We run a foundry finishing shop and grind, polish and deburr castings by hand. We want a floor-mounted six-axis robot arm for this work; we will run it and repair it ourselves.

1. Reach: 1000 mm from the turning axis of the base to the wrist centre.
2. Payload: 50 kg, gripper included, held continuously at full reach. Its centre of gravity may lie 100 mm ahead of the tool flange and 100 mm off its axis.
3. It presses the casting on the belt with 100 N while it carries that load.
4. Every axis reaches at least 150°/s.
5. The arm swings through at least 300° on its base. The tool tilts at least 100° to either side of the forearm's line and rolls through at least 600°.
6. It returns to a taught point within ±0.1 mm.
7. Our grippers fit a tool flange to ISO 9409-1-100-6-M8.
8. Supply comes from a separate cabinet: three-phase 220 V, for motors rated at 7.1 kW at most in all. The cables must unplug at the base.
9. Metal dust, grit and coolant mist: IP54. Cables must not hang where castings can catch them.
10. It bolts to the floor with M12 bolts. The fixed base stays within 400 × 500 mm, without the cable hoods.
11. Mass at most 160 kg, with points for a hoist.
12. If the base, shoulder or elbow axis runs into its end at full speed and load, we want to change small parts from outside and carry on.
13. Positions survive a power cut. Any battery is changed with the robot bolted down.
14. Our fitters can change the cable set without taking the axes apart.
15. M6 fixing points on the arm for our valves and hoses.
16. Quantity: 150 a year.

## Design

**What 50 kg at full stretch asks**

1. **Link lengths.** The shoulder axis stands 140 mm ahead of the base axis. The upper arm is 342 mm long, and the forearm 510 mm with a 95 mm offset. Stretched, that gives 140 + 342 + √(510² + 95²) = 1001 mm; an upper arm of 340 mm would end 1 mm short. The flange lies 190 mm beyond the wrist centre.

2. **Torques.** The payload weighs 490 N. At worst its centre lies 1168 mm from the shoulder and 826 mm from the elbow, which makes 572 and 405 N·m. The arm's own weight brings these to about 870 and 530. At the wrist the lever is √(290² + 100²) = 307 mm, so 150 N·m and about 10 for the wrist itself. "Motor gives" is rated torque × ratio × efficiency.

| Axis | Needs, N·m | Motor gives | Reducer bears | Peak allowed |
|---|---|---|---|---|
| J1 | 130, from pressing | 444 | 980 | 1332 |
| J2 | 870 | 1089 | 1081 | 1960 |
| J3 | 530 | 626 | 567 | 1417 |
| J4 | 160 | 193 | 200 | 500 |
| J5 | 160 | 189 | 178 | 433 |
| J6 | 49 | 89 | 87 | 204 |

3. **Motors.** They are 2.5, 1.5, 1.5, 0.6, 0.6 and 0.4 kW: 7.1 kW in all. J2 at 175°/s turns its motor at 29.2 × 171 = 4990 rpm, of 5000 allowed. A higher ratio would lose speed, and a lower one torque.

**Room for drives and cables on the same axes**

4. **The upper arm stands on one side.** A fork round it would need a second cheek and bearing outside the link, where the cables cross the joint. With a single link, the J2 and J3 motors lie inside the shoulder and elbow barrels. The price is a side moment in the turret's far wall, which is 19 mm thick there and has an R60 gusset.

5. **The J1 motor stands beside the axis.** A 164 mm motor under the reducer doesn't fit below a deck whose underside is 70 mm above the floor, and it would block the centre. It stands 75 mm off the axis and drives a 24:76 gear pair, so the harness rises through the hollow reducer.

6. **J4 and J5 have belts.** A J4 motor on its axis would close the way for the wrist's leads, so it sits 83.5 mm above. A J5 motor on its axis, 138 mm long, would stand far out of a forearm 254 mm wide; it lies across the forearm instead, 142 mm back. The belts run on the fast side, so the reducer divides their error by 69 or 100. J6 is driven directly.

7. **Reducers.** J1 to J4 are cycloidal, for shock and tilt. J2's peak tilts the J1 bearing with about 2330 of its 2450 N·m, and J3's peak tilts the J4 bearing with about 1040 of 1160. J5 and J6 take lighter strain-wave units. A spigot centres each output, and a diamond pin sets its angle without fighting the spigot. J2's twelve M10 screws hold 12 × 30 kN × 0.15 × 0.055 m = 2970 N·m by friction.

**An overrun that costs only small parts**

8. **J1.** The loaded arm, about 126 kg·m² at 3.05 rad/s, brings 585 J. A lug on the turret meets a tapered S355 finger on the base, which starts to fold at about 12 kN.

9. **J2 and J3.** Lugs on the arm meet aluminium crush cups on steel posts. The cups fold at about 28 and 17 kN, after first peaks of 46 and 32; J2's 400 J takes some 15 mm of crush. At J2's forward end a long post bends at its Ø25 waist. J4 to J6 have no hard stops and rely on the controller's limits.

**Cables that turn with the arm, out of the grit**

10. **Route.** Twelve motor cables and an earth lead loop in the base and rise through a 49 mm sleeve. The eight for J3 to J6 cross J2 and J3 in cast drums. There they lie coiled like a clock spring and bend instead of twisting. The largest motor plug measures √(32² + 28²) = 42.5 mm across its corners, so it passes the sleeve and the ducts' 48 mm legs. The large plugs go first: pushed aside, one leaves 15 mm in the sleeve and 14 mm in the legs for the cables already there, 11 mm thick at most. The wrist's four leads unplug behind J4.

11. **Sealing.** Gaskets lie under the covers, lip seals and V-rings at the joints. An upstand inside the turret's skirt keeps grit from the J1 seal.

12. **Memory.** Two lithium cells keep the encoders counting. They sit behind a lid on the connector plate.

**Making, at 150 a year**

- Housings, upper arm, ducts and cast covers: A356 sand castings, milled. Milling them from solid would waste most of the metal, and die-casting tools don't suit this number. They need 1.2° of draft, 2 mm of stock on machined faces and mostly 8 mm walls (covers and ducts 4 to 5). The upper arm is a closed box, 84 mm deep, against twisting.
- Neck, collar, nose ring, adapter, input cap and pulleys: turned 6061-T6, then milled or drilled. Crush cups: turned 6063-T6.
- J1 gears: 16MnCr5, hobbed and case-hardened.
- Tool flange and J5 shaft: 42CrMo4. J1 sleeve, trunnion and short posts: C45. Long post: S355. All turned.
- J4 cable sleeve: turned acetal.
- Lids: laser-cut 5052. Plates, bracket and saddles: laser-cut steel, bent where needed. Stop finger: plasma-cut plate.
- Gaskets, grommets and buffers: cut from NBR sheet. Battery board: etched FR4.
- Bought: servo motors with brakes and absolute encoders, reducers, belts, bearings, seals, connectors, pins and screws.

**Assembly and service**

1. Fit the sleeve and pin to the base. Bolt the J1 reducer with its wheel into the turret, lower it on, then fit the stop finger, bracket and J1 motor.
2. Fit the J2 reducer and motor, then the upper arm.
3. Build the elbow on the bench with J3, J4 and the neck; bolt it to the arm.
4. Bolt the J5 unit to the wrist and set both into the fork. Add trunnion, input shaft, motor and belt, then J6 and the flange.
5. Bolt the forearm to the neck. Draw in the finished harness from the base, plugs first; coil it, clamp it, tension the belts and grease the reducers of J1 to J3 (J4's comes filled; J5's and J6's are packed as they are built in).
6. Test earth and brakes, zero each axis with a 6 mm gauge pin (J5's hole lies under a forearm cover), then close the covers.

**Check against the brief**

The model that follows still lacks all that points 3, 12 and 14 call for, and can't be released before that is settled.

1. Reach: met, 140 + 342 + 519 = 1001 mm.
2. Payload: met in torque; the tightest reducer is J3, 530 of 567 N·m. Holding it continuously isn't shown: the J3 and J5 motors then give 85% of their rated torque, shut in under covers. Their heat must be worked out before release and proved in a long run.
3. 100 N of pressing: missed as a lasting load at full stretch. J3 then needs 613 N·m and J5 about 190, 7 to 8% over their reducers' ratings. J3 allows 45 N there; nearer in, J5 allows about 58 N while the wrist is level. J5's motor has no margin at 100 N. J3 needs a reducer like J2's, with which its motor gives 4.77 × 171 × 0.8 = 652 N·m, and J5 the next larger one and more gearing in its belt, all in wider castings; J3's peak stays at 1417 N·m, for the J4 bearing's sake. With the added weight, J2 (870 + 117 = 987 of 1081 N·m while pressing), J3 (613 of 652) and J4 (160 + 31 = 191 of 193) must be worked out again.
4. Speed: met in gearing, 175°/s on the slowest axes, above the motors' rated 3000 rpm. Lifting the full load at full stretch that fast takes J2 870 × 3.05 / 0.8 = 3.3 kW, more than its rated 2.5, and J3 530 × 3.14 / 0.8 = 2.1 kW, of 1.5, and at their full speeds J4 and J5 pass their 0.6 kW too; to be checked against the motors' torque curves at that speed, and to be tested.
5. Swing 340°, tilt ±120°, roll 720°: met.
6. ±0.1 mm: to be tested.
7. Flange: met, with screws, pin, Ø63 recess and the standard's Ø125 outside. At Ø116 it would be about 0.3 kg lighter, but grippers could centre only in the recess.
8. Supply: met, 7.1 kW rated, two connectors. Starts briefly draw more.
9. IP54: to be tested. Cables inside: met.
10. Base: met, 342 × 449 mm with the stop finger. A 2330 N·m tilt loads the worst floor bolt with about 3.1 kN.
11. Mass: met by estimate. The pieces add up to about 140 kg, 15 over the 125 I first allowed. Point 3's reducers and wider castings come on top, 3.4 kg for J3's reducer alone; the sum must be done again with them. Two M10 threads on the elbow take eye bolts to DIN 580, which bear 230 kg each upright.
12. Overrun: folding forces to be tested. At 12 kN, J1's 585 J push the finger's tip some 49 mm aside, and it overlaps the lug by only 15 mm; whether it holds the lug that far must be worked out, and the finger or lug lengthened if not. Finger, cups and long post change from outside, but the castings and the J1 bearing must be inspected: J2's cup can tilt that bearing with 28 kN × 0.113 m = 3160 N·m, over its 2450, and the elbow's web may come to its yield. J2's cup and long post must yield at lower forces, which that bearing can take, first peaks included, and over a longer way: at 2450 / 0.113 × 28 / 46 = 13 kN, 400 J crush 30 mm, the whole length of the cup as drawn. So they must meet the arm earlier, which takes some degrees off J2's range; J3's cups need the same, as they can tilt the J4 bearing with 17 kN × 0.0995 m × 1040 / 1417 = 1240 N·m, over its 1160, and the web must be thicker.
13. Memory and battery: met. The encoders draw 0.2 mA, so one AA cell of about 2.4 Ah lasts 12 000 h without supply. The cells change one at a time from outside, each behind its own diode.
14. Cable set: met; the harness leaves as it came. Its saddle in the base is reached from below, with the robot off the floor. So that nobody reaches under 140 kg on a hoist, a stand to bolt it to comes with the first robot: a 400 × 400 × 15 mm steel plate with eight M12 threads and a Ø310 opening, on four welded legs of 60 × 60 × 4 mm tube, 700 mm high and bolted to the floor. This stand isn't in the model yet, and its legs and welds must be calculated for the arm's weight and tilt. The harness's bending life is to be tested.
15. M6 points: met, four on the turret and four on the elbow.
16. Quantity: the processes suit it; not costed.

design.py (build123d, millimetres) builds the pieces and their assembly, and ends with product, the parts list, where each made piece names the folder of its shop programs. Its other words: bodies: what moves as one, the first standing still; joins: how the copies of a body hold; joints: a tree, each at 0 in the pose drawn; couples: gears, screws, belts and cables; cables: drawn only; order: each copy with the way it comes from, and how far; show: about six seconds of the product at work; stands: false if it is held, hung or bolted down; mounted: what a wall, door or bench holds; in_place: wound, tied or threaded where it sits; carries: the load of its use; yearly: how many are made in a year; spec: the ratings, loads, sizes and flows of such a product; drives: what moves each axis; tools: tool points with their payload; unit: two parts of one bought reducer or screw. Part 1 of 5:

FILE: design.py
"""Six-axis grinding and polishing arm: 1000 mm to the wrist centre, 50 kg at the flange."""

import math
from functools import cache
from typing import NamedTuple

from build123d import *


# ---------------------------------------------------------------- skeleton
SHOULDER_OFFSET, SHOULDER_HEIGHT = 140, 420
UPPER_ARM, ELBOW_OFFSET, FOREARM_LENGTH, FLANGE_DISTANCE = 342, 95, 510, 190
ARM_LEAN, WRIST_DROOP = 32.5, 49
J2 = Vector(-SHOULDER_OFFSET, 0, SHOULDER_HEIGHT)
J3 = J2 + Vector(0, 0, UPPER_ARM).rotate(Axis.Y, ARM_LEAN)
J5 = J3 + Vector(-FOREARM_LENGTH, 0, ELBOW_OFFSET)
FLOOR = Location()
ARM = Pos(J2) * Rot(0, ARM_LEAN, 0)
ELBOW = Pos(J3)
FOREARM = Pos(J5)
WRIST = FOREARM * Rot(0, -90 - WRIST_DROOP, 0)
X, Y, Z = Vector(1, 0, 0), Vector(0, 1, 0), Vector(0, 0, 1)

# ---------------------------------------------------------------- shop sizes
DRAFT = math.tan(math.radians(1.2))
STOCK = 2  # on the faces of castings that are machined
PRINT = 25  # how far a core stands out into the mould
WALL, COVER_WALL = 8, 4.5
BLEND = 4  # at the roots of ribs, bars and pads
LEAD_IN, FIT, PRESS = 0.6, 0.02, 0.02  # chamfer of seats and spigots; what a spigot is under its H7 bore; what a bore is under its dowel or bearing
BEARING_FIT = 0.005  # k5, on the radius
MILLED_PLAY, BORING_HEAD = 0.07, 100  # a seat too large for the boring head is milled, and gets this much more play
SEAM, GASKET = 1, 1.2  # a gasket is squeezed to the width of its seam
RIM_INSET = 7  # a cover's screws from its edge
TURRET_BOSS, CORNER_BOSS = 11, 17  # slim enough to freeze with the wall it stands on; wide enough to reach the wall in a corner
CUTTER_R = 31.5  # corners that the face mill leaves
PITCH = {3: 0.5, 4: 0.7, 5: 0.8, 6: 1, 8: 1.25, 10: 1.5, 12: 1.75}
TAP_DRILL = {3: 2.5, 4: 3.3, 5: 4.2, 6: 5, 8: 6.8, 10: 8.5, 12: 10.2}
CLEARANCE = {3: 3.4, 4: 4.5, 5: 5.5, 6: 6.6, 8: 9, 10: 11, 12: 13.5}
HEAD = {3: 5.5, 4: 7, 5: 8.5, 6: 10, 8: 13, 10: 16, 12: 18}  # ISO 4762
COUNTERBORE = {3: 6, 4: 8, 5: 9.5, 6: 11, 8: 14, 10: 18}
WASHER = {8: (8.4, 16, 1.6), 10: (10.5, 20, 2), 12: (13, 24, 2.5)}  # ISO 7089, hardened: they keep the output screws of J1 to J5 from sinking into aluminium
ORING_CORD, ORING_WIDTH, ORING_DEPTH = 2, 2.8, 1.5  # the cord and its groove
KEY = {14: (5, 2, 2.3), 19: (6, 2.5, 2.8)}  # DIN 6885 by shaft: width, height over the shaft, depth in the hub
DOWEL, SMALL_DOWEL = 8, 6  # each twice as long as it is thick
DOWEL_LAND, DOWEL_FLANK = {DOWEL: 1.6, SMALL_DOWEL: 1}, 30  # a spigot centres each joint, so its dowel only clocks it: a diamond head, with lands as in DIN 6321 C
DOWEL_SLEEVE, SLEEVE_PLAY = (7, 10, 12), 0.1  # bore, outside, length; pressed into the housing, a slip fit in the duct
EDGE_BREAK = 0.3  # taken off the square edges of machined faces that a hand meets; not drawn
MARK, MARK_DEPTH = 6, 8  # a gauge pin of this size lies in two notches, one on each link, at the axis's reference angle


# ---------------------------------------------------------------- bought drives
class Plug(NamedTuple):
    high: float
    wide: float
    long: float
    spacing: float
    station: float  # its middle, from the motor's rear
    lead: float  # its cable's middle, over the motor's side


class Motor(NamedTuple):
    frame: float
    length: float
    flange: float
    spigot: float
    circle: float
    screw: int
    shaft: int
    shaft_length: float
    cap: float
    torque: float  # rated, N m; three times as much at peak
    grams: int
    plug: Plug


class Reducer(NamedTuple):
    """Along z from the face that its motor's housing bears on, toward the output."""
    outside: float
    flange: float
    spigot: float
    spigot_length: float
    body: float
    body_end: float
    output: float
    output_end: float
    case_bolts: tuple  # circle, count, thread
    output_bolts: tuple
    cavity: tuple  # diameter, and where it ends
    hollow: float
    ratio: float
    dowel: tuple  # on the output, in line with a gap between its screws: radius, diameter
    outlet: float = 0  # the angle of a grease way through the output, if it has one


LARGE_PLUG, SMALL_PLUG, PLUG_PEG = Plug(32, 28, 52, 31, 37, 16), Plug(12, 13, 24, 14, 63, 4), 8
MOTOR_2500 = Motor(100, 206, 11, 95, 115, 8, 19, 45, 76, 7.96, 8000, LARGE_PLUG)
MOTOR_1500 = Motor(100, 164, 11, 95, 115, 8, 19, 45, 76, 4.77, 5700, LARGE_PLUG)
MOTOR_600 = Motor(60, 138, 7, 50, 70, 4, 14, 30, 48, 1.91, 2000, SMALL_PLUG)
MOTOR_400 = Motor(60, 120, 7, 50, 70, 4, 14, 30, 48, 1.27, 1700, SMALL_PLUG)
ENCODER_CAP, MOTOR_PILOT = 25, 3
MOTOR_CORD, MOTOR_RECESS = 1.5, (98.8, 1.2)  # the O-ring under each large motor's flange, and its recess
J1_UNIT = Reducer(250, 25, 210, 16, 210, 50, 176, 60, (233, 12, 10), (142, 8, 12), (100, 10), 71, 36.75, (71, DOWEL), -40)
J2_UNIT = Reducer(189, 22, 160, 20, 160, 44, 140, 54, (174, 12, 8), (110, 12, 10), (34, 42), 0, 171, (40, DOWEL), 90)
J3_UNIT = Reducer(159, 19, 136, 17, 136, 39, 118, 49, (147, 16, 6), (92, 12, 10), (34, 42), 0, 164, (32, DOWEL), -90)
J4_UNIT = Reducer(142, 22, 0, 0, 115, 44, 100, 61, (132, 12, 5), (68, 8, 8), (50, 30), 32.4, 69, (34, SMALL_DOWEL))
J5_UNIT = Reducer(138, 12, 90, 3, 113, 51, 90, 57, (125, 12, 6), (55, 8, 10), (80, 38), 0, 100, (37, SMALL_DOWEL))
J6_UNIT = Reducer(107, 14, 67, 3, 86, 33, 67, 46, (96, 8, 5), (42, 8, 8), (54, 28.5), 0, 100, (27.5, SMALL_DOWEL))
POWER_D, ENCODER_D, TRUNK_D, BUNDLE_D = {1: 10, 2: 11, 3: 10, 4: 7, 5: 7, 6: 7}, 6, 24, 37  # cables by axis; those of J3 to J6 together; all together
GREASE_HOLES, GREASE_WAY = [(0, -58), (0, 58)], 5  # inlet and vent beside the J2 and J3 motors; old grease leaves beyond the gears, through the output
SEAT_DEPTH, MOTOR_WALL = 24, 14  # J2 and J3: the reducer's bore, and the wall that carries the motor

# ---------------------------------------------------------------- base
FOOT, FOOT_CORNER, FOOT_TOP, FOOT_RELIEF, RELIEF_WIDTH = 342, 30, 18, 4, 100
ANCHOR_FAR, ANCHOR_NEAR, ANCHOR_HOLE, ANCHOR_SEAT = 151, 116, 14, 26
DRUM_R, DRUM_WALL, DRUM_FILLET, BASE_TOP = 148, 10, 12, 133
DECK_UNDER, DECK_TOP = 70, 93
UPSTAND = (127, 137, 140)  # inner and outer radius, top: it stands inside the turret's skirt, and a V-ring runs on it
OUTLET_HEIGHT, J1_MARK = 79, 135
BOX_WIDTH, BOX_FACE, BOX_TOP, BOX_WALL = 200, 180, 132, 12  # connector box
PLATE_SIZE, PLATE_HEIGHT, PLATE_THICK = (198, 120), 68, 4.76
PLATE_SCREWS = [(x, y) for x in (-93, -31, 31, 93) for y in (-54, 54)]
# Bulkhead connectors of sizes 10B and 16B: place, turn, length of the flange; the locking levers of one swing across those of the other
CONNECTORS, CONNECTOR_WIDTH = {"Signal": ((-69, 0), 90, 93), "Power": ((36, -27), 0, 113)}, 43
# The board's two AA cells face outward, each behind a window in the plate, and are changed under a lid of their own
BOARD_SIZE, BOARD_AT, BOARD_HOLES, BOARD_THICK, CELL_AT = (132, 34), (20, 21), (122, 24), 1.6, (34, 6)
CELL_WINDOW, BATTERY_LID, BATTERY_LID_HOLES = (54, 23), (132, 46), (90, 35)
STANDOFF = {3: 22, 4: 12}  # length by thread: for the board and for the earth lug
EARTH_AT, EARTH_SEAT = (-33, -27), 24
BOTTOM_R, BOTTOM_RECESS, BOTTOM_THICK, BOTTOM_BOLTS = 153, 8, 1.9, (292, 8, 4)
CABLE_WAY, LOOP_R = 55.5, 96  # the harness comes down through the deck, and goes round the base at this radius
FINGER, FINGER_BOLT, FINGER_SEAT = (27, 151, 250, 19.05), (84, 164), 142  # the J1 stop: width at the root, tip, root, thickness
FINGER_TIP, FINGER_RUBBER = (11, 14), 2.5  # width and length of its straight tip, which wears a rubber sleeve
J1_SLEEVE, SLEEVE_FLANGE, SLEEVE_PILOT, SLEEVE_ORING = (55, 49), (84, 3), (70.6, 17), 11  # outside and bore, which passes the largest motor plug; diameter and length

# ---------------------------------------------------------------- turret
SKIRT_BOTTOM, DISC_TOP, COLUMN_TOP, COLUMN_HALF, COLUMN_FRONT = 135, 205, 318, 85, 138
J1_SEAT, J1_SHELF, J1_MOTOR_SEAT, GEAR_ROOF = 148, 170, 224, 196
# The wheel's hub runs in a 6813, the centre gear's upper bearing; over it a lip seal runs on the sleeve
J1_BEARING, J1_BEARING_AT, J1_SEAL, J1_SEAL_AT, SLEEVE_TOP = (65, 85, 10), 191, (J1_SLEEVE[0], 70, 8), 203, 214
MODULE, PINION_TEETH, WHEEL_TEETH, BACKLASH = 1.5, 24, 76, 0.06
J1_MOTOR_X = MODULE * (PINION_TEETH + WHEEL_TEETH) / 2
WHEEL_SEAT, WHEEL_PILOT, WHEEL_BORE, WHEEL_BOLTS = 22, 78, 58, (88, 6, 5)
RIB_X, RIB_WIDTH, RIB_OUT = -18, 26, 108
# The far wall takes the shoulder's moment: it is thickened inside, and a gusset sweeps from it up to the J2 reducer's ring, beside the hood
FAR_PAD, FAR_PAD_FACE, GUSSET_R, GUSSET_FACE = [(-104, 212, 14), (20, 212, 14), (10, 306, 14), (-58, 372, 14), (-130, 306, 14)], 69, 60, 66
TURRET_THREADS = [(x, z) for x in (41, 84) for z in (283, 299)]
FIXTURE_HOLES = [(66, -66), (66, 66)]  # through the deck, for the mill's clamping screws; plugged
GREASE_ANGLES, GREASE_HEIGHT = (-34, 146), 178
STUB, STUB_HEIGHT, STUB_FILLET = (18, 34, 22), 148, 5  # the lug that meets the J1 stop: how far it stands out, width, height
BRACKET_POSTS, BRACKET_SEAT, BRACKET_FOOT, BRACKET_DROP, BRACKET_SADDLE = [(0, -44), (0, 44)], 250, 8, 23, 15
BRACKET_THICK, BRACKET_BEND, BRACKET_GAP = 3.04, 3.2, (72, 7)  # the gap between its feet: width, depth
SHOULDER_RIM, FAR_FACE = 112, 88
# Outlines are belts round circles (x, z, radius), counter-clockwise; a negative radius is a hollow curve.
PEAR = [(38, 18, 40), (-8, 12, 85), (-2, -12, 95), (-62, -162, -62), (40, -126, 38)]
SHOULDER = [(69, 30, 28), (-2, 3, 99), (-2, -12, 98), (-62, -162, -59), (50, -125, 47)]
PEAR_SCREWS = [(21, 84), (71, 3), (-90, -6), (-39, -92)]
COVER_BEVEL, COVER_SKIRT, SHOULDER_SKIRT, SCREW_SEAT = 25, 5, 25, 6
HOOD_PLAN = [(-41, -75, 10), (114, -73, 12), (0, 0, 147), (114, 73, 12), (-30, 75, 10), (-140, 8, -101.5)]
HOOD_NOTCH = [(35, 75, 10), (10, 76, -14), (-7, 30, 32)]  # its far front corner stands in from the turret's gusset
HOOD_RIM = HOOD_PLAN[:4] + HOOD_NOTCH + HOOD_PLAN[5:]
HOOD_SIDE = [(-110, -60, 40), (230, -60, 40), (200, 7, 40), (-42, 117, 40), (-110, 117, 40)]
HOOD_CROWN, HOOD_BEVEL, HOOD_BACK, HOOD_WALL = 58, 26, ((150, 40), (100, 118)), 5
HOOD_SCREWS, FLUTE_R, FLUTE_FLOOR = [(42, -78), (42, 78), (124, -64), (124, 64)], 7.5, 8

# ---------------------------------------------------------------- upper arm and its cable ducts
ARM_OUTLINE = [(0, 0, 93), (0, UPPER_ARM, 80)]
ARM_INNER, ARM_OUTER, ARM_WEB, ARM_COVER = 120, 204, 15, 3.04
ARM_COVER_OUTLINE, ARM_COVER_HOLES = (100, 150, 10), (84, 134)  # in the middle of the arm, between the ducts
ARM_SCREWS = [(a * ARM_COVER_HOLES[0] / 2, (UPPER_ARM + b * ARM_COVER_HOLES[1]) / 2) for a in (-1, 1) for b in (-1, 0, 1)]
ARM_RIBS, RIB_TOP, SADDLE_SEAT = (115, 225), 157, 170  # each rib carries a saddle
HUB_WINDOWS, SADDLE_WINDOW = (68, 64), (68, 22, 8)  # in the wall that closes the arm's box
V_RINGS = {"V-ring": ("140A", 140, 7, 10.5), "J1 V-ring": ("250L", J1_UNIT.outside, 6.5, 8), "J5 V-ring": ("110A", J5_UNIT.body, 7, 10.5)}  # size, shaft, height, fitted width
# A duct's head is a drum on the joint's axis, in which the harness lies coiled; its leg stands on the housing, clear of the arm's swing
DUCT_FLOOR, DUCT_RIM, DUCT_WALL, DUCT_LID = ARM_OUTER + V_RINGS["V-ring"][3], ARM_OUTER + 90, 5, 3.04
J2_DUCT, J3_DUCT = (185, -64), (140, 140)  # from the joint to the leg: length, angle
DUCT_HEAD_R, DUCT_END_R, DUCT_NOSE, DUCT_MOUTH = 86, 50, V_RINGS["V-ring"][1], 128
DUCT_BORE, DUCT_BOLT, DUCT_BOLT_SEAT, GROMMET_SEAT = 48, 34, FAR_FACE + 80, (52, 8)  # the bore passes the largest motor plug
COIL_R, COIL_NECK, DUCT_LANE, DUCT_SADDLE = 58, 48, DUCT_RIM - 16, 50  # the coil in the drum and in its mouth; its saddle from the leg
SADDLE_SIZES, SADDLE_STRIP, SADDLE_THICK = {"Cable saddle": TRUNK_D + 0.5, "Base saddle": BUNDLE_D, "Wrist saddle": 15}, 12, 1.21  # inside width and height

# ---------------------------------------------------------------- stops of J2 and J3, 1.5 degrees past their ranges
# Steel posts stand on the housings' far faces. Lugs on the upper arm meet crush cups on the short ones, and its flank meets the long one, which bends at its waist.
# A run-in at full speed and load brings 400 J at J2 and 190 J at J3. The cups fold at about 28 and 17 kN (46 and 32 at first), and the long post at 24 to 32 kN:
# that puts 130 MPa or less on the sockets. Cups and long post are then changed.
POSTS = {"Stop post": (32, 50, 30), "Shoulder stop post": (40, 55, 30), "Long stop post": (40, 60, 57)}  # diameter, depth of its socket, height over the face
POST_PRESS, POST_FLAT, POST_WAIST, BUFFER_D, BUFFER_LENGTH = 0.04, 6, 25, 46, 20
CUP_WALLS, CUP_BORE, CUP_LENGTH, CUP_FLOOR, CUP_HEIGHT = {"J2 crush cup": 2.5, "J3 crush cup": 1.8}, 22, 30, 4, 16
CUP_MOUTH, CUP_RUBBER = (23, 4), 2  # the mouth holds a rubber ring, which stands proud, and starts the first fold
J2_STOP, J2_LONG_POST, J3_STOPS = (113, -38.5), (142, -86), [(99.5, 93.5), (99.5, 186.5)]  # radius, angle: where the lugs strike, and where the long post stands
LUG_FACE, LUG_CORNER = 92, 4
J2_LUG = [(103, 40.4), (123, 40), (123, 57), (103, 64)]  # radius and angle of the corners' centres
J3_LUG = [(90, -107), (109, -107.5), (109, -72.5), (90, -73)]
J2_MARK, J3_MARK = (98, 22), (106.5, -78)  # radius, angle

# ---------------------------------------------------------------- elbow, from J3
LOBES = [(14, -66, 40), (0, 0, 83), (32, 14, 54), (-6, 51, 50), (-51, 113, -25), (-112, 75, 36), (-111, -13, -23), (-28, -27, 59)]
LOBE_SCREWS = [(31, 72), (61, -45), (-37, -80), (-121, 47)]
LOBE_CREASES, CREASE_R, CREASE_DEPTH = [(-3, 100), (82, -11), (48, -86), (-2, -102), (-72, -67), (-109, 20), (-93, 104)], 20, 2.5  # hollows in the cover's bevel, where its lobes run into its round
ELBOW_RIM, ELBOW_HALF, ELBOW_FRONT, ELBOW_TOP, ELBOW_REAR, ELBOW_BEVEL = 100, 78, -163, 228, 5, 25
ELBOW_SIDE = [(-153, 10, 10), (-30, -45, 31), (-1, 40, 10), (-1, 218, 10), (-153, 218, 10)]
REAR_OUTLINE = [(-66, 116, 12), (66, 116, 12), (66, 198, 12), (49, 215, 12), (-49, 215, 12), (-66, 198, 12)]
REAR_SCREWS, REAR_DEPTH, REAR_BEVEL = [(y, z) for y in (-70, 70) for z in (114, 193)], 16, 9
SILL_WEB = (93, 6, 30)  # under the rear opening a web ties the box's side walls to the barrel: its underside, how far it reaches forward, radius of its corners
TOP_BARS, TOP_BAR = (-114, -56), (20, 134, 236)  # where; width, length, top
BAR_HOLES, LIFTING_THREAD = (-45, 45), 10  # the front bar, over the centre of mass, takes two DIN 580 eye bolts
BELT_LID, BELT_WINDOW, BELT_LID_SCREWS = (-125, 169, 54, 72), (38, 44), [(0, -29), (0, 29)]  # centre and size; for laying and tensioning the J4 belt
SIDE_PAD, SIDE_PAD_HOLES = (-100, 134, 42, 24, 11), 26  # centre, size, how far it stands out
J4_BOSS_R, J4_BOSS_FACE, J4_BELT = 76, -186, 83.5
BUMPS = [(J4_BELT, 19, -177), (44, 38, -183)]  # over the motor's shaft, and the swell that blends this into the boss: height, radius, face
J4_SEAT = J4_BOSS_FACE + J4_UNIT.flange
J4_POSTS, J3_MOTOR_TURN = -127, 150
COUPLER_POSTS, COUPLER_SCREWS, COUPLER_PITCH, COUPLER_THREAD = -63, [(-60, 38), (60, 38)], 26, 16  # the wrist's four leads unplug at a plate behind J4, each with a key coding of its own
COLLAR_R, COLLAR_LENGTH, J4_SEAL = 72, 38, (100, 120, 12)
NECK_R, NECK_SQUARE, NECK_CORNER, NECK_FLANGE, NECK_RING, NECK_LENGTH = 52, 127, 25, 12, 10, 62
NECK_BORE, NECK_SPIGOT, NECK_PILOT, NECK_DOWEL = 85, 90, 50, (0, 55)
NECK_SCREWS = [p for a in (-1, 1) for b in (-1, 1) for p in ((a * 52, b * 27.5), (a * 27.5, b * 52))]
J4_SLEEVE = (32, 27, NECK_PILOT - 0.4, 3, 92)

# ---------------------------------------------------------------- belt drives, HTD 5M x 9
BELT_PITCH, BELT_WIDTH, BELT_BACK, PITCH_LINE = 5, 9, 1.6, 0.57
MOTOR_TEETH, J4_TEETH, J5_TEETH, TOOTH_WIDTH, GROOVE, GROOVE_DEPTH = 24, 44, 34, 11, 3.4, 2.2
BELT_FROM_MOTOR = 18
MOTOR_PLATE, PLATE_SLOTS, SLOT_TRAVEL = 4.76, [(x, y) for x in (-20, 2) for y in (-40, 40)], 8
MOTOR_PLATE_OUTLINE = [(-23, -40, 9), (5, -40, 9), (24, -24, 6), (24, 24, 6), (5, 40, 9), (-23, 40, 9)]  # its nose ends flush with the motor's flange, and leaves room to tension the J5 belt

# ---------------------------------------------------------------- forearm, from the wrist centre
OVAL_R, OVAL_SPAN, FOREARM_REAR = 75, 115, 223
OVAL = [(0, 0, OVAL_R), (OVAL_SPAN, 0, OVAL_R)]
OVAL_SCREWS = [(RIM_INSET - OVAL_R, 0), (OVAL_SPAN + OVAL_R - RIM_INSET, 0)] + [(OVAL_SPAN / 2 + x, s * (OVAL_R - RIM_INSET)) for x in (-50, 50) for s in (-1, 1)]
FORK_HALF, CHEEK_SEAT, CHEEK_FACE = 96.5, 106, 127  # the raw far cheek stands 7 off the wrist, which goes in 5 off its place
J5_SEAT, J5_WALL, J5_BAY = 112, 9, 73  # the near cheek carries the reducer on its inner face: where, how thick, and how far back it is set out for it
THROAT = [(-95, -95, 10), (131, -95, 5), (105, 0, -20), (131, 95, 5), (-95, 95, 10)]  # clears the wrist at 120 degrees
OVAL_FLANGE, PANEL_INSET, PANEL_HEIGHT, PANEL_WALL = 5, (13, 17), 18, 4
J5_BELT, J5_POSTS, J5_CAP, CAP_BOLTS = 142.3, 110, 5, (102, 4, 4)
J5_SEAL, J5_BEARING_SUNK = (60, 80, 8), 8.5  # keeps grit out of the trunnion's bearing
J5_BEARING, TRUNNION_SPIGOT, TRUNNION_FLANGE, TRUNNION_BORE, TRUNNION_BOLTS = (55, 80, 13), 82, (100, 5), 40, (91, 4, 4)  # 6911
INPUT_BEARING, TAIL_BEARING, INPUT_SEAL = (17, 35, 10), (10, 26, 8), (17, 30, 7)  # 6003 and 6000
FLOAT = 1  # end play of the trunnion's bearing, the tail bearing and the J1 wheel's bearing, which slide in their seats
WRIST_SADDLE_X, J5_MARK = 134, 58  # a plugged hole in the far cheek lines up with a pin hole in the wrist when that points straight down

# ---------------------------------------------------------------- wrist, along its axis
WRIST_R, WRIST_END, WRIST_SPOT = 61, 146, (90, 18)  # the round flat on its near side: where, diameter
WRIST_HALF, NEAR_HUB_R, FAR_HUB_R, WRIST_WEB, WASHER_WAY = 89.5, 67, 49, 11, 76
LID_FACE, LID_SIZE, LID_AT, LID_THICK = 62, (128, 68), 80, 3.04
WRIST_LID_SCREWS = [(x, y) for x in (-54, 29) for y in (-27, 27)]
J6_MOTOR_SEAT, ADAPTER, ADAPTER_BOLTS, J6_MARK = 110, (112, 14), (100, 8, 5), 135
NOSE_END, J6_SEAL, FLANGE_R, FLANGE_THICK = 168, (67, 80, 8), 62.5, 21
TOOL_BOLTS, TOOL_RECESS = (100, 6, 8), (63, 6)  # ISO 9409-1-100-6-M8


# ================================================================ helpers
def frame(origin, z_dir, x_dir=X):
    return Plane(origin=origin, x_dir=x_dir, z_dir=z_dir)


def near(y, at=Vector()):
    """The plane across the arm at -y, facing the near side: its x and y are the robot's x and z."""
    return frame(at - Y * y, -Y)


def on(plane, points, z=0):
    return [plane.from_local_coords((x, y, z)) for x, y in points]


def polar(radius, angle):
    return radius * math.cos(math.radians(angle)), radius * math.sin(math.radians(angle))


def bolt_circle(circle, count, thread=None):
    """Holes that straddle the x axis."""
    return [polar(circle / 2, (k + 0.5) * 360 / count) for k in range(count)]


def corners(width, height, at=(0, 0)):
    return [(at[0] + a * width / 2, at[1] + b * height / 2) for a, b in ((-1, -1), (1, -1), (1, 1), (-1, 1))]


def rounded(width, height, radius, at=(0, 0)):
    return [(x, y, radius) for x, y in corners(width - 2 * radius, height - 2 * radius, at)]


def contour(circles, inset=0):
    """The outline that a belt takes round the circles, moved inward by inset."""
    wheels = [(Vector(x, y), r - inset) for x, y, r in circles]
    if len(wheels) == 1:
        return Wire.make_circle(wheels[0][1], Plane(wheels[0][0]))
    spans = list(zip(wheels, wheels[1:] + wheels[:1]))
    normals = [math.degrees(math.atan2((q - p).Y, (q - p).X) - math.acos((r - s) / (q - p).length)) for (p, r), (q, s) in spans]
    edges = []
    for k, ((p, r), (q, s)) in enumerate(spans):
        come, go = normals[k - 1], normals[k]
        sweep = (go - come) % 360 if r > 0 else -((come - go) % 360)
        if 1e-6 < abs(sweep) < 359.999:
            edges.append(Edge.make_three_point_arc(*(p + Vector(polar(r, come + sweep * t)) for t in (0, 0.5, 1))))
        edges.append(Edge.make_line(p + Vector(polar(r, go)), q + Vector(polar(s, go))))
    return Wire(edges)


def tapered(plane, circles, *levels):
    """A ruled body through one outline at several (height, inset); a level may bring its own outline."""
    return Solid.make_loft([plane.offset(h) * contour(own[0] if own else circles, inset) for h, inset, *own in levels], ruled=True)


def drafted(plane, circles, half, inset=0):
    """An outline drawn to both sides of the parting, with draft."""
    return tapered(plane, circles, (-half, inset + half * DRAFT), (0, inset), (half, inset + half * DRAFT))


def rod(at, axis, d, length, taper=0):
    """A boss, core or drill from a point along an axis."""
    plane = Plane(origin=at, z_dir=axis)
    return Solid.make_cone(d / 2, d / 2 - taper * length, length, plane) if taper else Solid.make_cylinder(d / 2, length, plane)


def roof(at, outward):
    """All that lies beyond a cast face that is parted at y = 0: it leaves a ridge there, for draft."""
    side = outward.cross(Y)
    points = [at + Y * y + outward * out - side * 300 for y, out in ((0, 0), (200, -200 * DRAFT), (200, 60), (-200, 60), (-200, -200 * DRAFT))]
    return Solid.extrude(Face(Wire.make_polygon(points)), side * 600)


def lathe(points, plane=Plane.XY):
    """A body of revolution about the plane's z, from (radius, z)."""
    return plane * Solid.revolve(Face(Wire.make_polygon([(r, 0, z) for r, z, *_ in points])), 360, Axis.Z)


def chamfered(points):
    """A turned section (radius, z, chamfer) with its chamfers drawn out."""
    out = []
    for k, (r, z, *size) in enumerate(points):
        if not size:
            out.append((r, z))
            continue
        for other in (points[k - 1], points[(k + 1) % len(points)]):
            step = (Vector(*other[:2]) - Vector(r, z)).normalized() * size[0]
            out.append((r + step.X, z + step.Y))
    return out


class Cut(NamedTuple):
    """One machined feature. axis points out of the work, toward the spindle."""
    kind: str
    name: str
    at: list
    axis: Vector
    size: object
    depth: float
    more: object = None


def faced(name, plane, width, height, rise=6, radius=CUTTER_R):
    return Cut("face", name, [plane.origin], plane.z_dir, (width, height, radius), rise, plane)


def bored(name, at, axis, d, depth, cored, seat=False):
    """A round pocket in a cored hole; a seat is finished to size and has a lead-in."""
    return Cut("seat" if seat else "bore", name, [at], axis, d + MILLED_PLAY * (seat and d > BORING_HEAD), depth, cored)


def drilled(name, at, axis, d, depth):
    return Cut("drill", name, at, axis, d, depth)


def reamed(name, at, axis, d, depth):
    return Cut("ream", name, at, axis, d, depth)


def tapped(name, at, axis, thread, depth):
    return Cut("tap", name, at, axis, thread, depth)


def spotted(name, at, axis, d, rise):
    """A flat seat for a head, at the given points, open for rise above them."""
    return Cut("spot", name, at, axis, d, rise)


def notched(name, at, axis, outward, depth=MARK_DEPTH):
    """Half of a zero mark: a round-bottomed notch in an edge."""
    return Cut("notch", name, [at], axis, MARK, depth, outward)


def dowel_hole(name, plane, unit, z, axis):
    radius, d = unit.dowel
    return reamed(name, on(plane, [(radius, 0)], z), axis, d - PRESS, d)


def pilot_of(cut):
    """Diameter and full depth of the drill that makes or opens a hole."""
    if cut.kind == "tap":
        return TAP_DRILL[cut.size], cut.depth + 2 * PITCH[cut.size]
    return (round(cut.size - 0.2, 1), cut.depth + 1) if cut.kind == "ream" else (cut.size, cut.depth)


POINT, JIG_POINT = (math.tan(math.radians(90 - angle / 2)) for angle in (140, 118))  # height of a drill's point, by its radius: on the mill and on the drill press


def cutter(cut):
    """The room that a machined feature takes, as solids."""
    if cut.kind == "face":
        return [Solid.extrude(cut.more * Face(contour(rounded(*cut.size))), cut.axis * cut.depth)]
    r = cut.size / 2
    if cut.kind == "notch":
        return [Solid.extrude(frame(cut.at[0], cut.axis, cut.more) * Face(contour([(0, 0, r), (cut.size, 0, r)])), -cut.axis * cut.depth)]
    if cut.kind == "step":
        section = [(r, -cut.depth), (cut.more / 2, -cut.depth), (cut.more / 2, 0), (r, 0)]
    elif cut.kind == "spot":
        section = [(0, 0), (r, 0), (r, cut.depth), (0, cut.depth)]
    elif cut.kind in ("bore", "back"):
        section = [(0, -cut.depth), (r, -cut.depth), (r, 0), (0, 0)]
    elif cut.kind == "entry":
        section = [(0, 0), (r + cut.depth, 0), (r, cut.depth), (0, cut.depth)]
    elif cut.kind == "seat":
        section = [(0, -cut.depth), (r, -cut.depth), (r, -LEAD_IN), (r + LEAD_IN, 0), (0, 0)]
    else:
        d, depth = pilot_of(cut)
        step = [(d / 2, -cut.depth), (r, -cut.depth)] if cut.kind != "drill" else []
        section = [(0, -depth - d / 2 * (cut.more or POINT)), (d / 2, -depth), *step, (r, 0), (0, 0)]
    return [lathe(section, Plane(origin=p, z_dir=cut.axis)) for p in cut.at]


def machine(cuts):
    """Takes the features from the part that is being built."""
    for cut in cuts:
        if cut.kind == "face":
            add(cutter(cut), mode=Mode.SUBTRACT)
    for kinds in (("bore", "seat", "step", "back"), ("spot", "notch", "entry"), ("drill", "ream", "tap")):
        if rooms := [room for cut in cuts if cut.kind in kinds for room in cutter(cut)]:
            add(rooms, mode=Mode.SUBTRACT)


def counterbored(name, plane, points, thread, seat, thick):
    """Holes from the top of a plate of that thickness, their heads seated at the height seat."""
    return [spotted(name + " counterbores", on(plane, points, seat), plane.z_dir, COUNTERBORE[thread], thick - seat),
            drilled(name + " holes", on(plane, points, seat), plane.z_dir, CLEARANCE[thread], seat + 0.5)]


# ---------------------------------------------------------------- where the drives sit, each in its housing
J1_AT = frame(Z * J1_SEAT, -Z)
J1_MOTOR_AT = frame((J1_MOTOR_X, 0, J1_MOTOR_SEAT), -Z, -X)
J2_AT = frame(J2 + Y * FAR_FACE, Y, -Z)
J2_MOTOR_AT = J2_AT.offset(-SEAT_DEPTH - MOTOR_WALL)
J3_AT = frame(Y * FAR_FACE, Y, X.rotate(Axis.Y, -J3_MOTOR_TURN))
J3_MOTOR_AT = J3_AT.offset(-SEAT_DEPTH - MOTOR_WALL)
J4_AT = frame((J4_SEAT, 0, ELBOW_OFFSET), -X, Z)
J4_PLATE_AT = frame((J4_POSTS, 0, ELBOW_OFFSET + J4_BELT), X, Z)
J4_MOTOR_AT = frame(J4_PLATE_AT.offset(MOTOR_PLATE).origin, -X, -Z)
J5_AT = frame(-Y * J5_SEAT, Y)
J5_PLATE_AT = near(J5_POSTS, X * J5_BELT)
J5_MOTOR_AT = frame(J5_PLATE_AT.origin, -Y, -X)
J6_MOTOR_AT = frame(Z * J6_MOTOR_SEAT, Z, -X)
J6_AT = Plane.XY.offset(J6_MOTOR_SEAT + ADAPTER[1])
NECK_AT = frame(X * FOREARM_REAR, X, Z)
REAR_AT = frame(X * ELBOW_REAR, X, Y)
BOTTOM_AT = frame(Z * BOTTOM_RECESS, -Z)
PLATE_AT = frame((0, BOX_FACE, PLATE_HEIGHT), Y, -X)
WRIST_LID_AT = frame((-LID_FACE, 0, LID_AT), -X, Z)
DUCTS_AT = {duct: frame(at + Y * FAR_FACE, Y, X.rotate(Axis.Y, -duct[1])) for at, duct in ((J2, J2_DUCT), (Vector(), J3_DUCT))}
ARM_HUBS = [(J2_UNIT, frame(Y * FAR_FACE, Y)), (J3_UNIT, frame(Y * FAR_FACE + Z * UPPER_ARM, Y))]
BASE_EARTH_AT, ARM_EARTH_AT = frame((0, 43, DECK_UNDER), -Z), frame((0, FAR_FACE + J3_UNIT.output_end + ARM_WEB, UPPER_ARM - 18), Y, -X)
BELT_LID_AT = frame((BELT_LID[0], FAR_FACE, BELT_LID[1]), Y)
COUPLER_AT = frame((COUPLER_POSTS, 0, ELBOW_OFFSET), X, Y)
BASE_SADDLE_AT, WRIST_SADDLE_AT = frame((0, -LOOP_R, DECK_UNDER - STOCK), -Z), frame((WRIST_SADDLE_X, CHEEK_SEAT + STOCK, 0), Y)
ARM_SADDLES_AT, BRACKET_SADDLE_AT = [frame((0, SADDLE_SEAT, z), Y, Z) for z in ARM_RIBS], frame((BUNDLE_D / 2, 0, -BRACKET_SADDLE), -X, Z)
FINGER_BOLTS = [(s * FINGER_BOLT[0], FINGER_BOLT[1]) for s in (-1, 1)]
BOARD_SCREWS = [*corners(*BOARD_HOLES)[:2], (0, BOARD_HOLES[1] / 2)]
STANDOFFS = [(BOARD_AT[0] + x, BOARD_AT[1] + y) for x, y in BOARD_SCREWS]
HATCH = (BOARD_AT[0], BOARD_AT[1] + CELL_AT[1])
BATTERY_LID_SCREWS = corners(*BATTERY_LID_HOLES, HATCH)


def saddle_holes(name):
    return [(0, s * (SADDLE_SIZES[name] / 2 + 9)) for s in (-1, 1)]


def saddle_threads(name, *planes):
    return tapped("saddle screws", [p for plane in planes for p in on(plane, saddle_holes(name))], planes[0].z_dir, 4, 9)


def duct_bolts(duct):
    return [(duct[0], DUCT_BOLT), (duct[0], -DUCT_BOLT)]


def leg_foot(duct, z=0):
    return on(DUCTS_AT[duct], [(duct[0], 0)], z)[0]


def on_far_face(centre, place):
    """A point on a housing's far face, by radius and angle from the joint."""
    return on(near(-FAR_FACE, centre), [polar(*place)])[0]


def post_place(post, centre, stop, side):
    """A short post stands behind its cup, on the tangent where the lug strikes; its x points at the lug."""
    way = X.rotate(Axis.Y, -stop[1] - side * 90)
    return frame(on_far_face(centre, stop) - way * (POSTS[post][0] / 2 - POST_FLAT + CUP_LENGTH + CUP_RUBBER), Y, way)


def socket(post, at):
    return bored("stop post socket", at, Y, POSTS[post][0], POSTS[post][1], 0, seat=True)


def socket_boss(post, at):
    d, depth, _ = POSTS[post]
    return rod(at - Y * (depth + 6), Y, d + 22, depth + 6 + STOCK, -DRAFT)


def outlet_of(unit):
    return polar(unit.output_bolts[0] / 2, unit.outlet)


def earth_point(plane):
    """A bare seat and a thread for an earth lug."""
    return [spotted("earth seat", [plane.origin], plane.z_dir, EARTH_SEAT, 3), tapped("earth screw", [plane.origin], plane.z_dir, 4, 9)]


# ================================================================ castings
# The foundry delivers the A356 ones solution treated and aged to T6; that is not listed as a step
# Each has an outer body with its stock, a core for its room, and a list of what is machined.
@cache
def base_body():
    with BuildPart() as base:
        add(tapered(Plane.XY, rounded(FOOT, FOOT, FOOT_CORNER), (-STOCK, 0), (FOOT_TOP, 1)))
        fillet(base.edges().group_by(Axis.Z)[-1], 3)
        height = BASE_TOP + STOCK
        add(rod((0, 0, 0), Z, 2 * (DRUM_R + height * DRAFT), height, DRAFT))
        fillet([e for e in base.edges().filter_by(GeomType.CIRCLE) if abs(e.center().Z - FOOT_TOP) < 0.1 and e.radius > 100], DRUM_FILLET)
        box = rounded(BOX_WIDTH, 90, 4, (0, BOX_FACE + STOCK - 45))
        add(tapered(Plane.XY, box, (-STOCK, -2.7), (BOX_TOP - 3, 0), (BOX_TOP, 3)))
        add([rod((x, y, BOX_TOP - 4), Z, 28, FINGER_SEAT + STOCK + 4 - BOX_TOP, DRAFT) for x, y in FINGER_BOLTS])
        inside, outside, top = UPSTAND
        add(rod(Z * BASE_TOP, Z, 2 * (outside + STOCK + 0.5), FINGER_SEAT + STOCK - BASE_TOP, 2 * DRAFT))  # cast level with the finger's bosses, to lie on
        add(lathe([(0, DECK_TOP), (inside - 4, DECK_TOP), (inside, DECK_TOP + 4), (inside + 1, top + 5), (0, top + 5)]), mode=Mode.SUBTRACT)
    return base.part


BASE_OUTLET = frame((*polar(DRUM_R + 2, -J1_UNIT.outlet), OUTLET_HEIGHT), (*polar(1, -J1_UNIT.outlet), 0), Z)


@cache
def base_core():
    inside, under = DRUM_R - DRUM_WALL + 1, DECK_UNDER - STOCK
    width, height = (s - 2 * BOX_WALL + 2 for s in PLATE_SIZE)
    with BuildPart() as core:
        way = CABLE_WAY / 2 - 4
        add(tapered(PLATE_AT, rounded(width, height, 8), (-85, 0), (PRINT, 0)))
        add(rod(Z * under, Z, 2 * (DRUM_R - 4), BOX_TOP), mode=Mode.SUBTRACT)
        add(lathe([(0, -PRINT), (inside, -PRINT), (inside, under - 6), (inside - 6, under), (way, under), (way, DECK_TOP + PRINT), (0, DECK_TOP + PRINT)]))
        with Locations((0, BOX_FACE + 6, -STOCK)):  # the print drops to the parting
            Box(width + 8, PRINT, BOX_TOP - 6, align=(Align.CENTER, Align.MIN, Align.MIN))
    return core.part


J1_OUTPUT = J1_SEAT - J1_UNIT.output_end
ANCHORS = corners(2 * ANCHOR_FAR, 2 * ANCHOR_NEAR) + corners(2 * ANCHOR_NEAR, 2 * ANCHOR_FAR)
BASE_CUTS = [
    faced("foot", frame((0, 0, 0), -Z), FOOT + 40, FOOT + 60),
    faced("relief", frame(Z * FOOT_RELIEF, -Z), FOOT + 70, RELIEF_WIDTH, FOOT_RELIEF),
    faced("cross relief", frame(Z * FOOT_RELIEF, -Z), RELIEF_WIDTH, FOOT + 90, FOOT_RELIEF),
    bored("cover recess", Vector(), -Z, 2 * BOTTOM_R + 2, BOTTOM_RECESS, 2 * (DRUM_R - DRUM_WALL)),
    tapped("cover screws", on(BOTTOM_AT, bolt_circle(*BOTTOM_BOLTS)), -Z, 4, 9),
    drilled("anchor holes", on(Plane.XY, ANCHORS), -Z, ANCHOR_HOLE, FOOT_TOP + 3),
    spotted("J1 screw seats", on(J1_AT, bolt_circle(*J1_UNIT.output_bolts), J1_SEAT - DECK_UNDER), -Z, WASHER[12][1] + 1, 4),
    *earth_point(BASE_EARTH_AT),
    saddle_threads("Base saddle", BASE_SADDLE_AT),
    spotted("anchor seats", on(Plane.XY, ANCHORS, FOOT_TOP - 1.5), Z, ANCHOR_SEAT, 2.5),
    faced("V-ring face", Plane.XY.offset(UPSTAND[2]), 2 * UPSTAND[1] + 10, 2 * UPSTAND[1] + 10),
    Cut("step", "rim", [Z * UPSTAND[2]], Z, 2 * UPSTAND[1], UPSTAND[2] - BASE_TOP, 2 * DRUM_R + 6),
    notched("J1 mark", Vector(*polar(DRUM_R - 1, J1_MARK), BASE_TOP), Z, Vector(polar(1, J1_MARK))),
    bored("J1 output seat", Z * DECK_TOP, Z, J1_UNIT.output, DECK_TOP - J1_OUTPUT, CABLE_WAY - 10, seat=True),
    bored("sleeve recess", Z * J1_OUTPUT, Z, SLEEVE_FLANGE[0] + 0.2, SLEEVE_FLANGE[1], CABLE_WAY - 10),
    bored("cable way", Z * J1_OUTPUT, Z, CABLE_WAY, J1_OUTPUT - DECK_UNDER + 4, CABLE_WAY - 10),
    drilled("J1 screw holes", on(J1_AT, bolt_circle(*J1_UNIT.output_bolts), J1_UNIT.output_end), Z, CLEARANCE[12], J1_OUTPUT - DECK_UNDER + 1),
    dowel_hole("J1 dowel", J1_AT, J1_UNIT, J1_UNIT.output_end, Z),
    drilled("grease way", on(J1_AT, [outlet_of(J1_UNIT)], J1_UNIT.output_end), Z, GREASE_WAY, J1_OUTPUT - OUTLET_HEIGHT),
    spotted("stop finger seats", on(Plane.XY, FINGER_BOLTS, FINGER_SEAT), Z, 30, 3),
    tapped("stop finger screws", on(Plane.XY, FINGER_BOLTS, FINGER_SEAT), Z, 12, 24),
    faced("connector face", frame((0, BOX_FACE, BOX_TOP / 2), Y), BOX_WIDTH + 40, BOX_TOP + 30),
    tapped("connector plate", on(PLATE_AT, PLATE_SCREWS), Y, 4, 10),
]


def grease_port(port, thread, depth, length):
    """The thread stops short of the way's end, so that its headless plug can't be run through."""
    return [tapped("grease port", [port.origin], port.z_dir, thread, depth), Cut("drill", "grease way", [port.origin], port.z_dir, TAP_DRILL[thread], length, JIG_POINT)]


BASE_GREASE_CUTS = grease_port(BASE_OUTLET, 10, 17, DRUM_R + 5 - J1_UNIT.output_bolts[0] / 2)


def make_base():
    with BuildPart() as base:
        add(base_body())
        add(base_core(), mode=Mode.SUBTRACT)
        machine(BASE_CUTS + BASE_GREASE_CUTS)
    return base.part


def flats(floor, radius):
    """What the column's two flat sides leave free above the turret's disc. The far one is milled in one with the shoulder's face."""
    with BuildPart() as free:
        with BuildSketch(Plane.YZ) as section:
            for side, half in ((-1, COLUMN_HALF), (1, FAR_FACE + STOCK)):
                Polygon(*[(side * half, floor), (side * 200, floor - (200 - half) * DRAFT), (side * 200, 400), (side * half, 400)][::side], align=None)
            fillet([v for v in section.vertices() if abs(v.Y - floor) < 0.01], radius)
        extrude(amount=200, both=True)
    return free.part


SHOULDER_BACK = J2.X + SHOULDER[0][0] + SHOULDER[0][2]
J2_POSTS_AT = {"Shoulder stop post": post_place("Shoulder stop post", J2, J2_STOP, 1), "Long stop post": frame(on_far_face(J2, J2_LONG_POST), Y)}


@cache
def turret_body():
    setback = 8
    front, far = COLUMN_FRONT + setback, FAR_FACE + STOCK
    with BuildPart() as turret:
        add(rod(Z * (SKIRT_BOTTOM - 10), Z, 2 * DRUM_R, COLUMN_TOP - SKIRT_BOTTOM + 20).rotate(Axis.Z, 200))
        add(flats(DISC_TOP + 1, 8), mode=Mode.SUBTRACT)
        fillet([e for e in turret.edges() if e.geom_type != GeomType.LINE and DISC_TOP - 3 < e.center().Z < DISC_TOP + 12
                or e.geom_type == GeomType.LINE and e.center().Z > DISC_TOP + 20 and abs(e.center().Y) > 80], 6)
        out, width, height = STUB
        add(drafted(Plane.XZ, rounded(out + 6, height, 3, (3 - DRUM_R - out / 2, STUB_HEIGHT)), width / 2))
        fillet([e for e in turret.edges() if e.center().X < 2 - DRUM_R and abs(e.center().Z - STUB_HEIGHT) < height and e.is_interior], STUB_FILLET)
        add(lathe([(front, 340), (front, DISC_TOP + 10), (front + 4, DISC_TOP + 2), (front + 16, DISC_TOP - 8), (220, DISC_TOP - 8), (220, 340)], Plane((setback, 0, 0))), mode=Mode.SUBTRACT)
        add([roof(Z * (SKIRT_BOTTOM - 5), -Z), roof(Z * (COLUMN_TOP + 4), Z)], mode=Mode.SUBTRACT)
        rib = tapered(Plane.XZ, rounded(RIB_WIDTH, COLUMN_TOP - DISC_TOP + 12, 8, (RIB_X, (COLUMN_TOP + DISC_TOP) / 2 - 7)), (0, -1.5), (RIB_OUT, RIB_OUT * DRAFT - 1.5))
        add(rib.fillet(4, [e for e in rib.edges() if e.center().Y < 0.1 - RIB_OUT]))
        fillet([e for e in turret.edges() if abs(e.center().X - RIB_X) < RIB_WIDTH and e.center().Y < 1 - COLUMN_HALF and e.is_interior], BLEND)
        add(tapered(near(0, J2), SHOULDER, (-far, far * DRAFT), (0, 0), (SHOULDER_RIM + STOCK, 0, PEAR)))
        boss = POSTS["Long stop post"][0] / 2 + 12
        add(tapered(near(0, J2), [(*polar(*J2_LONG_POST), boss), (-10, -80, boss)], (-far, far * DRAFT), (0, 0)))
        toe, head = SHOULDER_BACK + GUSSET_R, COLUMN_TOP + 3 + GUSSET_R
        gusset = [(SHOULDER_BACK - 10, COLUMN_TOP - 9, 8), (toe + 4, COLUMN_TOP - 9, 8), (toe, head, -GUSSET_R), (SHOULDER_BACK - 10, head + 4, 8)]
        add(tapered(Plane.XZ, gusset, (-far, far * DRAFT), (0, 0)))
    return turret.part


def barrel_room(unit, plane, motor):
    """The wall that carries motor and reducer in a barrel, and the core that runs through it."""
    wall = lathe([(0, -SEAT_DEPTH - MOTOR_WALL - STOCK), (66, -SEAT_DEPTH - MOTOR_WALL - STOCK), (69, -SEAT_DEPTH - 11), (unit.outside / 2 - 4, -SEAT_DEPTH - 11),
                  (unit.outside / 2 + 2, -SEAT_DEPTH - 5), (unit.outside / 2 + 2, 10), (0, 10)], plane)
    small, large = motor.spigot / 2 - STOCK, unit.spigot / 2 - STOCK
    core = lathe([(0, -50), (small, -50), (small, STOCK - SEAT_DEPTH), (large, STOCK - SEAT_DEPTH), (large, PRINT), (0, PRINT)], plane)
    return wall, core

def barrel_cuts(joint, unit, plane, motor, duct):
    seat = plane.offset(-SEAT_DEPTH - MOTOR_WALL)
    return [
        bored(joint + " reducer seat", plane.origin, Y, unit.spigot, SEAT_DEPTH, motor.spigot - 6, seat=True),
        bored(joint + " motor pilot", plane.offset(-SEAT_DEPTH).origin, Y, motor.spigot, MOTOR_WALL + 3, motor.spigot - 6, seat=True),
        tapped(joint + " case screws", on(plane, bolt_circle(*unit.case_bolts)), Y, unit.case_bolts[2], 2 * unit.case_bolts[2] + 6),
        tapped(joint + " motor screws", on(plane, bolt_circle(motor.circle, 4), -SEAT_DEPTH), Y, motor.screw, MOTOR_WALL + 5),
        tapped(joint + " grease ports", on(plane, GREASE_HOLES, -SEAT_DEPTH), Y, 6, MOTOR_WALL + 5),
        bored("grommet seat", leg_foot(duct), Y, *GROMMET_SEAT, DUCT_BORE - 2),
        tapped("duct screws", on(DUCTS_AT[duct], duct_bolts(duct)), Y, 6, 23),
        reamed("duct dowel sleeves", on(DUCTS_AT[duct], duct_bolts(duct)), Y, DOWEL_SLEEVE[1] - PRESS, DOWEL_SLEEVE[2] / 2),
        faced(joint + " motor face", frame(seat.origin, -Y, seat.x_dir), motor.frame + 16, math.dist(*GREASE_HOLES) + COUNTERBORE[6], 3),  # it also seats the grease plugs' heads
        bored(joint + " motor O-ring", seat.origin, -Y, *MOTOR_RECESS, motor.spigot - 6),
    ]


@cache
def turret_core():
    inside, flange = DRUM_R - WALL, J1_SEAT - STOCK
    with BuildPart() as shelf:  # under the hood's wall, where that stands in from the gusset
        with Locations((30, 0, COLUMN_TOP - 7)):
            Box(100, 100, 60, align=(Align.MAX, Align.MIN, Align.MIN))
        add(tapered(Plane.XY, HOOD_RIM, (COLUMN_TOP - 10, 7.5), (COLUMN_TOP + 60, 7.5)), mode=Mode.SUBTRACT)
    with BuildPart() as column:
        add(rod(Z * (DISC_TOP + 1), Z, 2 * inside, COLUMN_TOP + PRINT - DISC_TOP))
        add(rod((9, 0, DISC_TOP), Z, 2 * COLUMN_FRONT, 150), mode=Mode.INTERSECT)
        Box(400, 2 * (COLUMN_HALF - WALL), 800, mode=Mode.INTERSECT)
        add(lathe([(0, DISC_TOP), (54, DISC_TOP), (43, SLEEVE_TOP), (0, SLEEVE_TOP)]), mode=Mode.SUBTRACT)  # round the seal
        with Locations((-28, 0, COLUMN_TOP - 7)):  # the shelf under the hood's front wall
            Box(200, 200, 60, align=(Align.MAX, Align.CENTER, Align.MIN), mode=Mode.SUBTRACT)
        add(shelf.part, mode=Mode.SUBTRACT)
        add([rod((x, y, COLUMN_TOP - 18), Z, CORNER_BOSS if x > 100 else TURRET_BOSS, 60) for x, y in HOOD_SCREWS], mode=Mode.SUBTRACT)
        add([rod(p, Y, TURRET_BOSS, 15) for p in on(near(COLUMN_HALF), TURRET_THREADS)], mode=Mode.SUBTRACT)
        add(lathe([(0, DISC_TOP), (56, DISC_TOP), (54, J1_MOTOR_SEAT + STOCK), (0, J1_MOTOR_SEAT + STOCK)], Plane((J1_MOTOR_X, 0, 0))), mode=Mode.SUBTRACT)
        add([rod(p, -Z, 19, 20) for p in on(J1_MOTOR_AT, bolt_circle(MOTOR_1500.circle, 4), -STOCK)], mode=Mode.SUBTRACT)
        add([rod((x, y, DISC_TOP), Z, 16, BRACKET_SEAT + STOCK - DISC_TOP, DRAFT) for x, y in BRACKET_POSTS], mode=Mode.SUBTRACT)
    with BuildPart() as shoulder:
        add(tapered(near(0, J2), SHOULDER, (12 - FAR_FACE, WALL + 1.5), (0, WALL), (SHOULDER_RIM + STOCK, WALL, PEAR), (SHOULDER_RIM + PRINT, WALL + 0.5, PEAR)))
        add([rod(p, Y, TURRET_BOSS, 45) for p in on(near(SHOULDER_RIM + PRINT + 1, J2), PEAR_SCREWS)], mode=Mode.SUBTRACT)
        wall, bore = barrel_room(J2_UNIT, J2_AT, MOTOR_2500)
        add(wall, mode=Mode.SUBTRACT)
        add(bore)
    with BuildPart() as gear_room:  # a shelf that runs round inside the skirt carries the reducer, and backs the stop's lug
        seat, bearing, seal, hub = J1_UNIT.spigot / 2 - STOCK, J1_BEARING[1] / 2 - STOCK, J1_SEAL[1] / 2 - STOCK, J1_BEARING[1] / 2 + 9
        add(lathe([(0, SKIRT_BOTTOM - PRINT), (inside, SKIRT_BOTTOM - PRINT), (inside, flange - 3), (inside - 3, flange), (seat, flange), (seat, J1_SHELF), (inside - 10, J1_SHELF), (inside - 2, J1_SHELF + 8),
                   (inside - 2, GEAR_ROOF - 6), (inside - 8, GEAR_ROOF), (0, GEAR_ROOF)]))
        add(lathe([(0, GEAR_ROOF - 1), (44, GEAR_ROOF - 1), (44, DISC_TOP), (39, DISC_TOP + 5), (0, DISC_TOP + 5)], Plane((J1_MOTOR_X, 0, 0))))
        add(rod(Z * (J1_BEARING_AT + 1), Z, 2 * hub, 30), mode=Mode.SUBTRACT)
        add([rod((x, y, J1_SHELF), Z, 20, 10, 0.2) for x, y in bolt_circle(*J1_UNIT.case_bolts)], mode=Mode.SUBTRACT)  # the screws' holes are blind, and keep the grease in
        add([rod((*polar(inside - 11, a), GREASE_HEIGHT), (*polar(1, a), 0), 20, 20) for a in GREASE_ANGLES], mode=Mode.SUBTRACT)
        add(lathe([(0, J1_BEARING_AT), (bearing, J1_BEARING_AT), (bearing, J1_SEAL_AT - 3), (seal, J1_SEAL_AT - 3), (seal, J1_SEAL_AT + 6), (22, J1_SEAL_AT + 6), (22, J1_MOTOR_SEAT + 6), (0, J1_MOTOR_SEAT + 6)]))
        add([rod((J1_MOTOR_X, 0, J1_SHELF), Z, 44, 60), rod((J1_MOTOR_X, 0, J1_MOTOR_SEAT - MOTOR_PILOT + 1), Z, MOTOR_1500.spigot - 2 * STOCK, 10)])
    with BuildPart() as core:
        add([column.part, shoulder.part])
        add(tapered(Plane.XZ, FAR_PAD, (-FAR_PAD_FACE, 6), (WALL - COLUMN_HALF - 1, -6)), mode=Mode.SUBTRACT)
        with Locations((SHOULDER_BACK, 0, COLUMN_TOP + STOCK)):  # in front of the gusset
            Box(2 * GUSSET_R, GUSSET_FACE, GUSSET_R + PRINT, align=Align.MIN)
        add([rod(p, Y, 16, 28) for p in on(DUCTS_AT[J2_DUCT], duct_bolts(J2_DUCT), -29)], mode=Mode.SUBTRACT)
        add([socket_boss(post, plane.origin) for post, plane in J2_POSTS_AT.items()], mode=Mode.SUBTRACT)
        add([gear_room.part, rod(leg_foot(J2_DUCT, -32), Y, DUCT_BORE, 32 + PRINT)])
    return core.part


GREASE_PORTS = [frame((*polar(DRUM_R, a), GREASE_HEIGHT), (*polar(1, a), 0), Z) for a in GREASE_ANGLES]
TURRET_CUTS = [
    faced("skirt", frame(Z * SKIRT_BOTTOM, -Z), 2 * DRUM_R + 20, 2 * DRUM_R + 20),
    bored("J1 case face", Z * (J1_SEAT - 3), -Z, J1_UNIT.outside + 16, 3, J1_UNIT.spigot - 6),
    bored("J1 reducer seat", Z * J1_SEAT, -Z, J1_UNIT.spigot, J1_SHELF - J1_SEAT + 0.5, J1_UNIT.spigot - 6, seat=True),
    bored("bearing seat", Z * (J1_BEARING_AT + 1), -Z, J1_BEARING[1] + FIT, J1_BEARING[2] + FLOAT - 1, J1_SEAL[1] - 6, seat=True),
    bored("seal seat", Z * (J1_SEAL_AT - 1), -Z, J1_SEAL[1], J1_SEAL[2] + 1, 42, seat=True),
    bored("sleeve clearance", Z * (J1_SEAL_AT + J1_SEAL[2]), -Z, J1_SLEEVE[0] + 2, SLEEVE_TOP + 1.5 - J1_SEAL_AT - J1_SEAL[2], 42),
    tapped("J1 case screws", on(J1_AT, bolt_circle(*J1_UNIT.case_bolts)), -Z, 10, 22.5),
    notched("J1 mark", Vector(*polar(DRUM_R - 1, J1_MARK - 90), SKIRT_BOTTOM), -Z, Vector(polar(1, J1_MARK - 90))),  # lines up in the middle of the range
    faced("hood face", frame((60, -28, COLUMN_TOP), Z), 202, 184, 5),
    faced("hood face, far side", frame((89, 60, COLUMN_TOP), Z), 144, 130, 5),
    faced("hood face, near side", frame((-3, -62, COLUMN_TOP), Z, X.rotate(Axis.Z, -9.5)), 96, 150, 5),
    faced("J1 motor face", frame(J1_MOTOR_AT.origin, Z), 116, 116, 3),
    bored("J1 motor pilot", J1_MOTOR_AT.origin, Z, MOTOR_1500.spigot, MOTOR_PILOT + 1, 42, seat=True),
    bored("J1 motor O-ring", J1_MOTOR_AT.origin, Z, *MOTOR_RECESS, MOTOR_1500.spigot - 6),
    tapped("J1 motor screws", on(J1_MOTOR_AT, bolt_circle(MOTOR_1500.circle, 4)), Z, 8, 16),
    tapped("hood screws", on(Plane.XY, HOOD_SCREWS, COLUMN_TOP), Z, 5, 13),
    spotted("bracket seats", on(Plane.XY, BRACKET_POSTS, BRACKET_SEAT), Z, 16, 3),
    tapped("bracket screws", on(Plane.XY, BRACKET_POSTS, BRACKET_SEAT), Z, 5, 12),
    faced("far face", frame((-50, FAR_FACE, 374), Y), 420, 318, 3),
    *barrel_cuts("J2", J2_UNIT, J2_AT, MOTOR_2500, J2_DUCT),
    *(socket(post, plane.origin) for post, plane in J2_POSTS_AT.items()),
    notched("J2 mark", on_far_face(J2, J2_MARK), Y, X.rotate(Axis.Y, -J2_MARK[1])),  # lines up with the arm upright
    faced("cover face", near(SHOULDER_RIM, J2 + Vector(-12, 0, -32)), 200, 290, 3),
    tapped("cover screws", on(near(SHOULDER_RIM, J2), PEAR_SCREWS), -Y, 5, 12),
    tapped("user threads", on(near(COLUMN_HALF), TURRET_THREADS), -Y, 6, 9),
]
FIXTURE_CUTS = [tapped("fixture holes", on(Plane.XY, FIXTURE_HOLES, DISC_TOP + 1), Z, 8, 13)]
GREASE_CUTS = [cut for port in GREASE_PORTS for cut in grease_port(port, 10, 14, 23)]


def make_turret():
    with BuildPart() as turret:
        add(turret_body())
        add(turret_core(), mode=Mode.SUBTRACT)
        machine(TURRET_CUTS + FIXTURE_CUTS + GREASE_CUTS)
    return turret.part


def hood_form(inset, bottom):
    (r0, z0), (r1, z1) = HOOD_BACK
    with BuildPart() as form:
        add(tapered(Plane.XY, HOOD_PLAN, (bottom, inset + bottom * DRAFT), (170, inset + 170 * DRAFT)))
        crown = HOOD_CROWN - inset / 3
        add(tapered(Plane.XZ, HOOD_SIDE, (-crown - 32, inset + HOOD_BEVEL), (-crown, inset), (crown, inset), (crown + 32, inset + HOOD_BEVEL)), mode=Mode.INTERSECT)
        with BuildSketch(Plane.YZ.rotated((0, 0, 180))):
            Polygon((r0 - 1.2 * inset, z0), (200, z0), (200, z1 + 20), (r1 - 1.2 * inset, z1 + 20), (r1 - 1.2 * inset, z1), align=None)
        revolve(axis=Axis.Z, revolution_arc=180, mode=Mode.SUBTRACT)
    return form.part
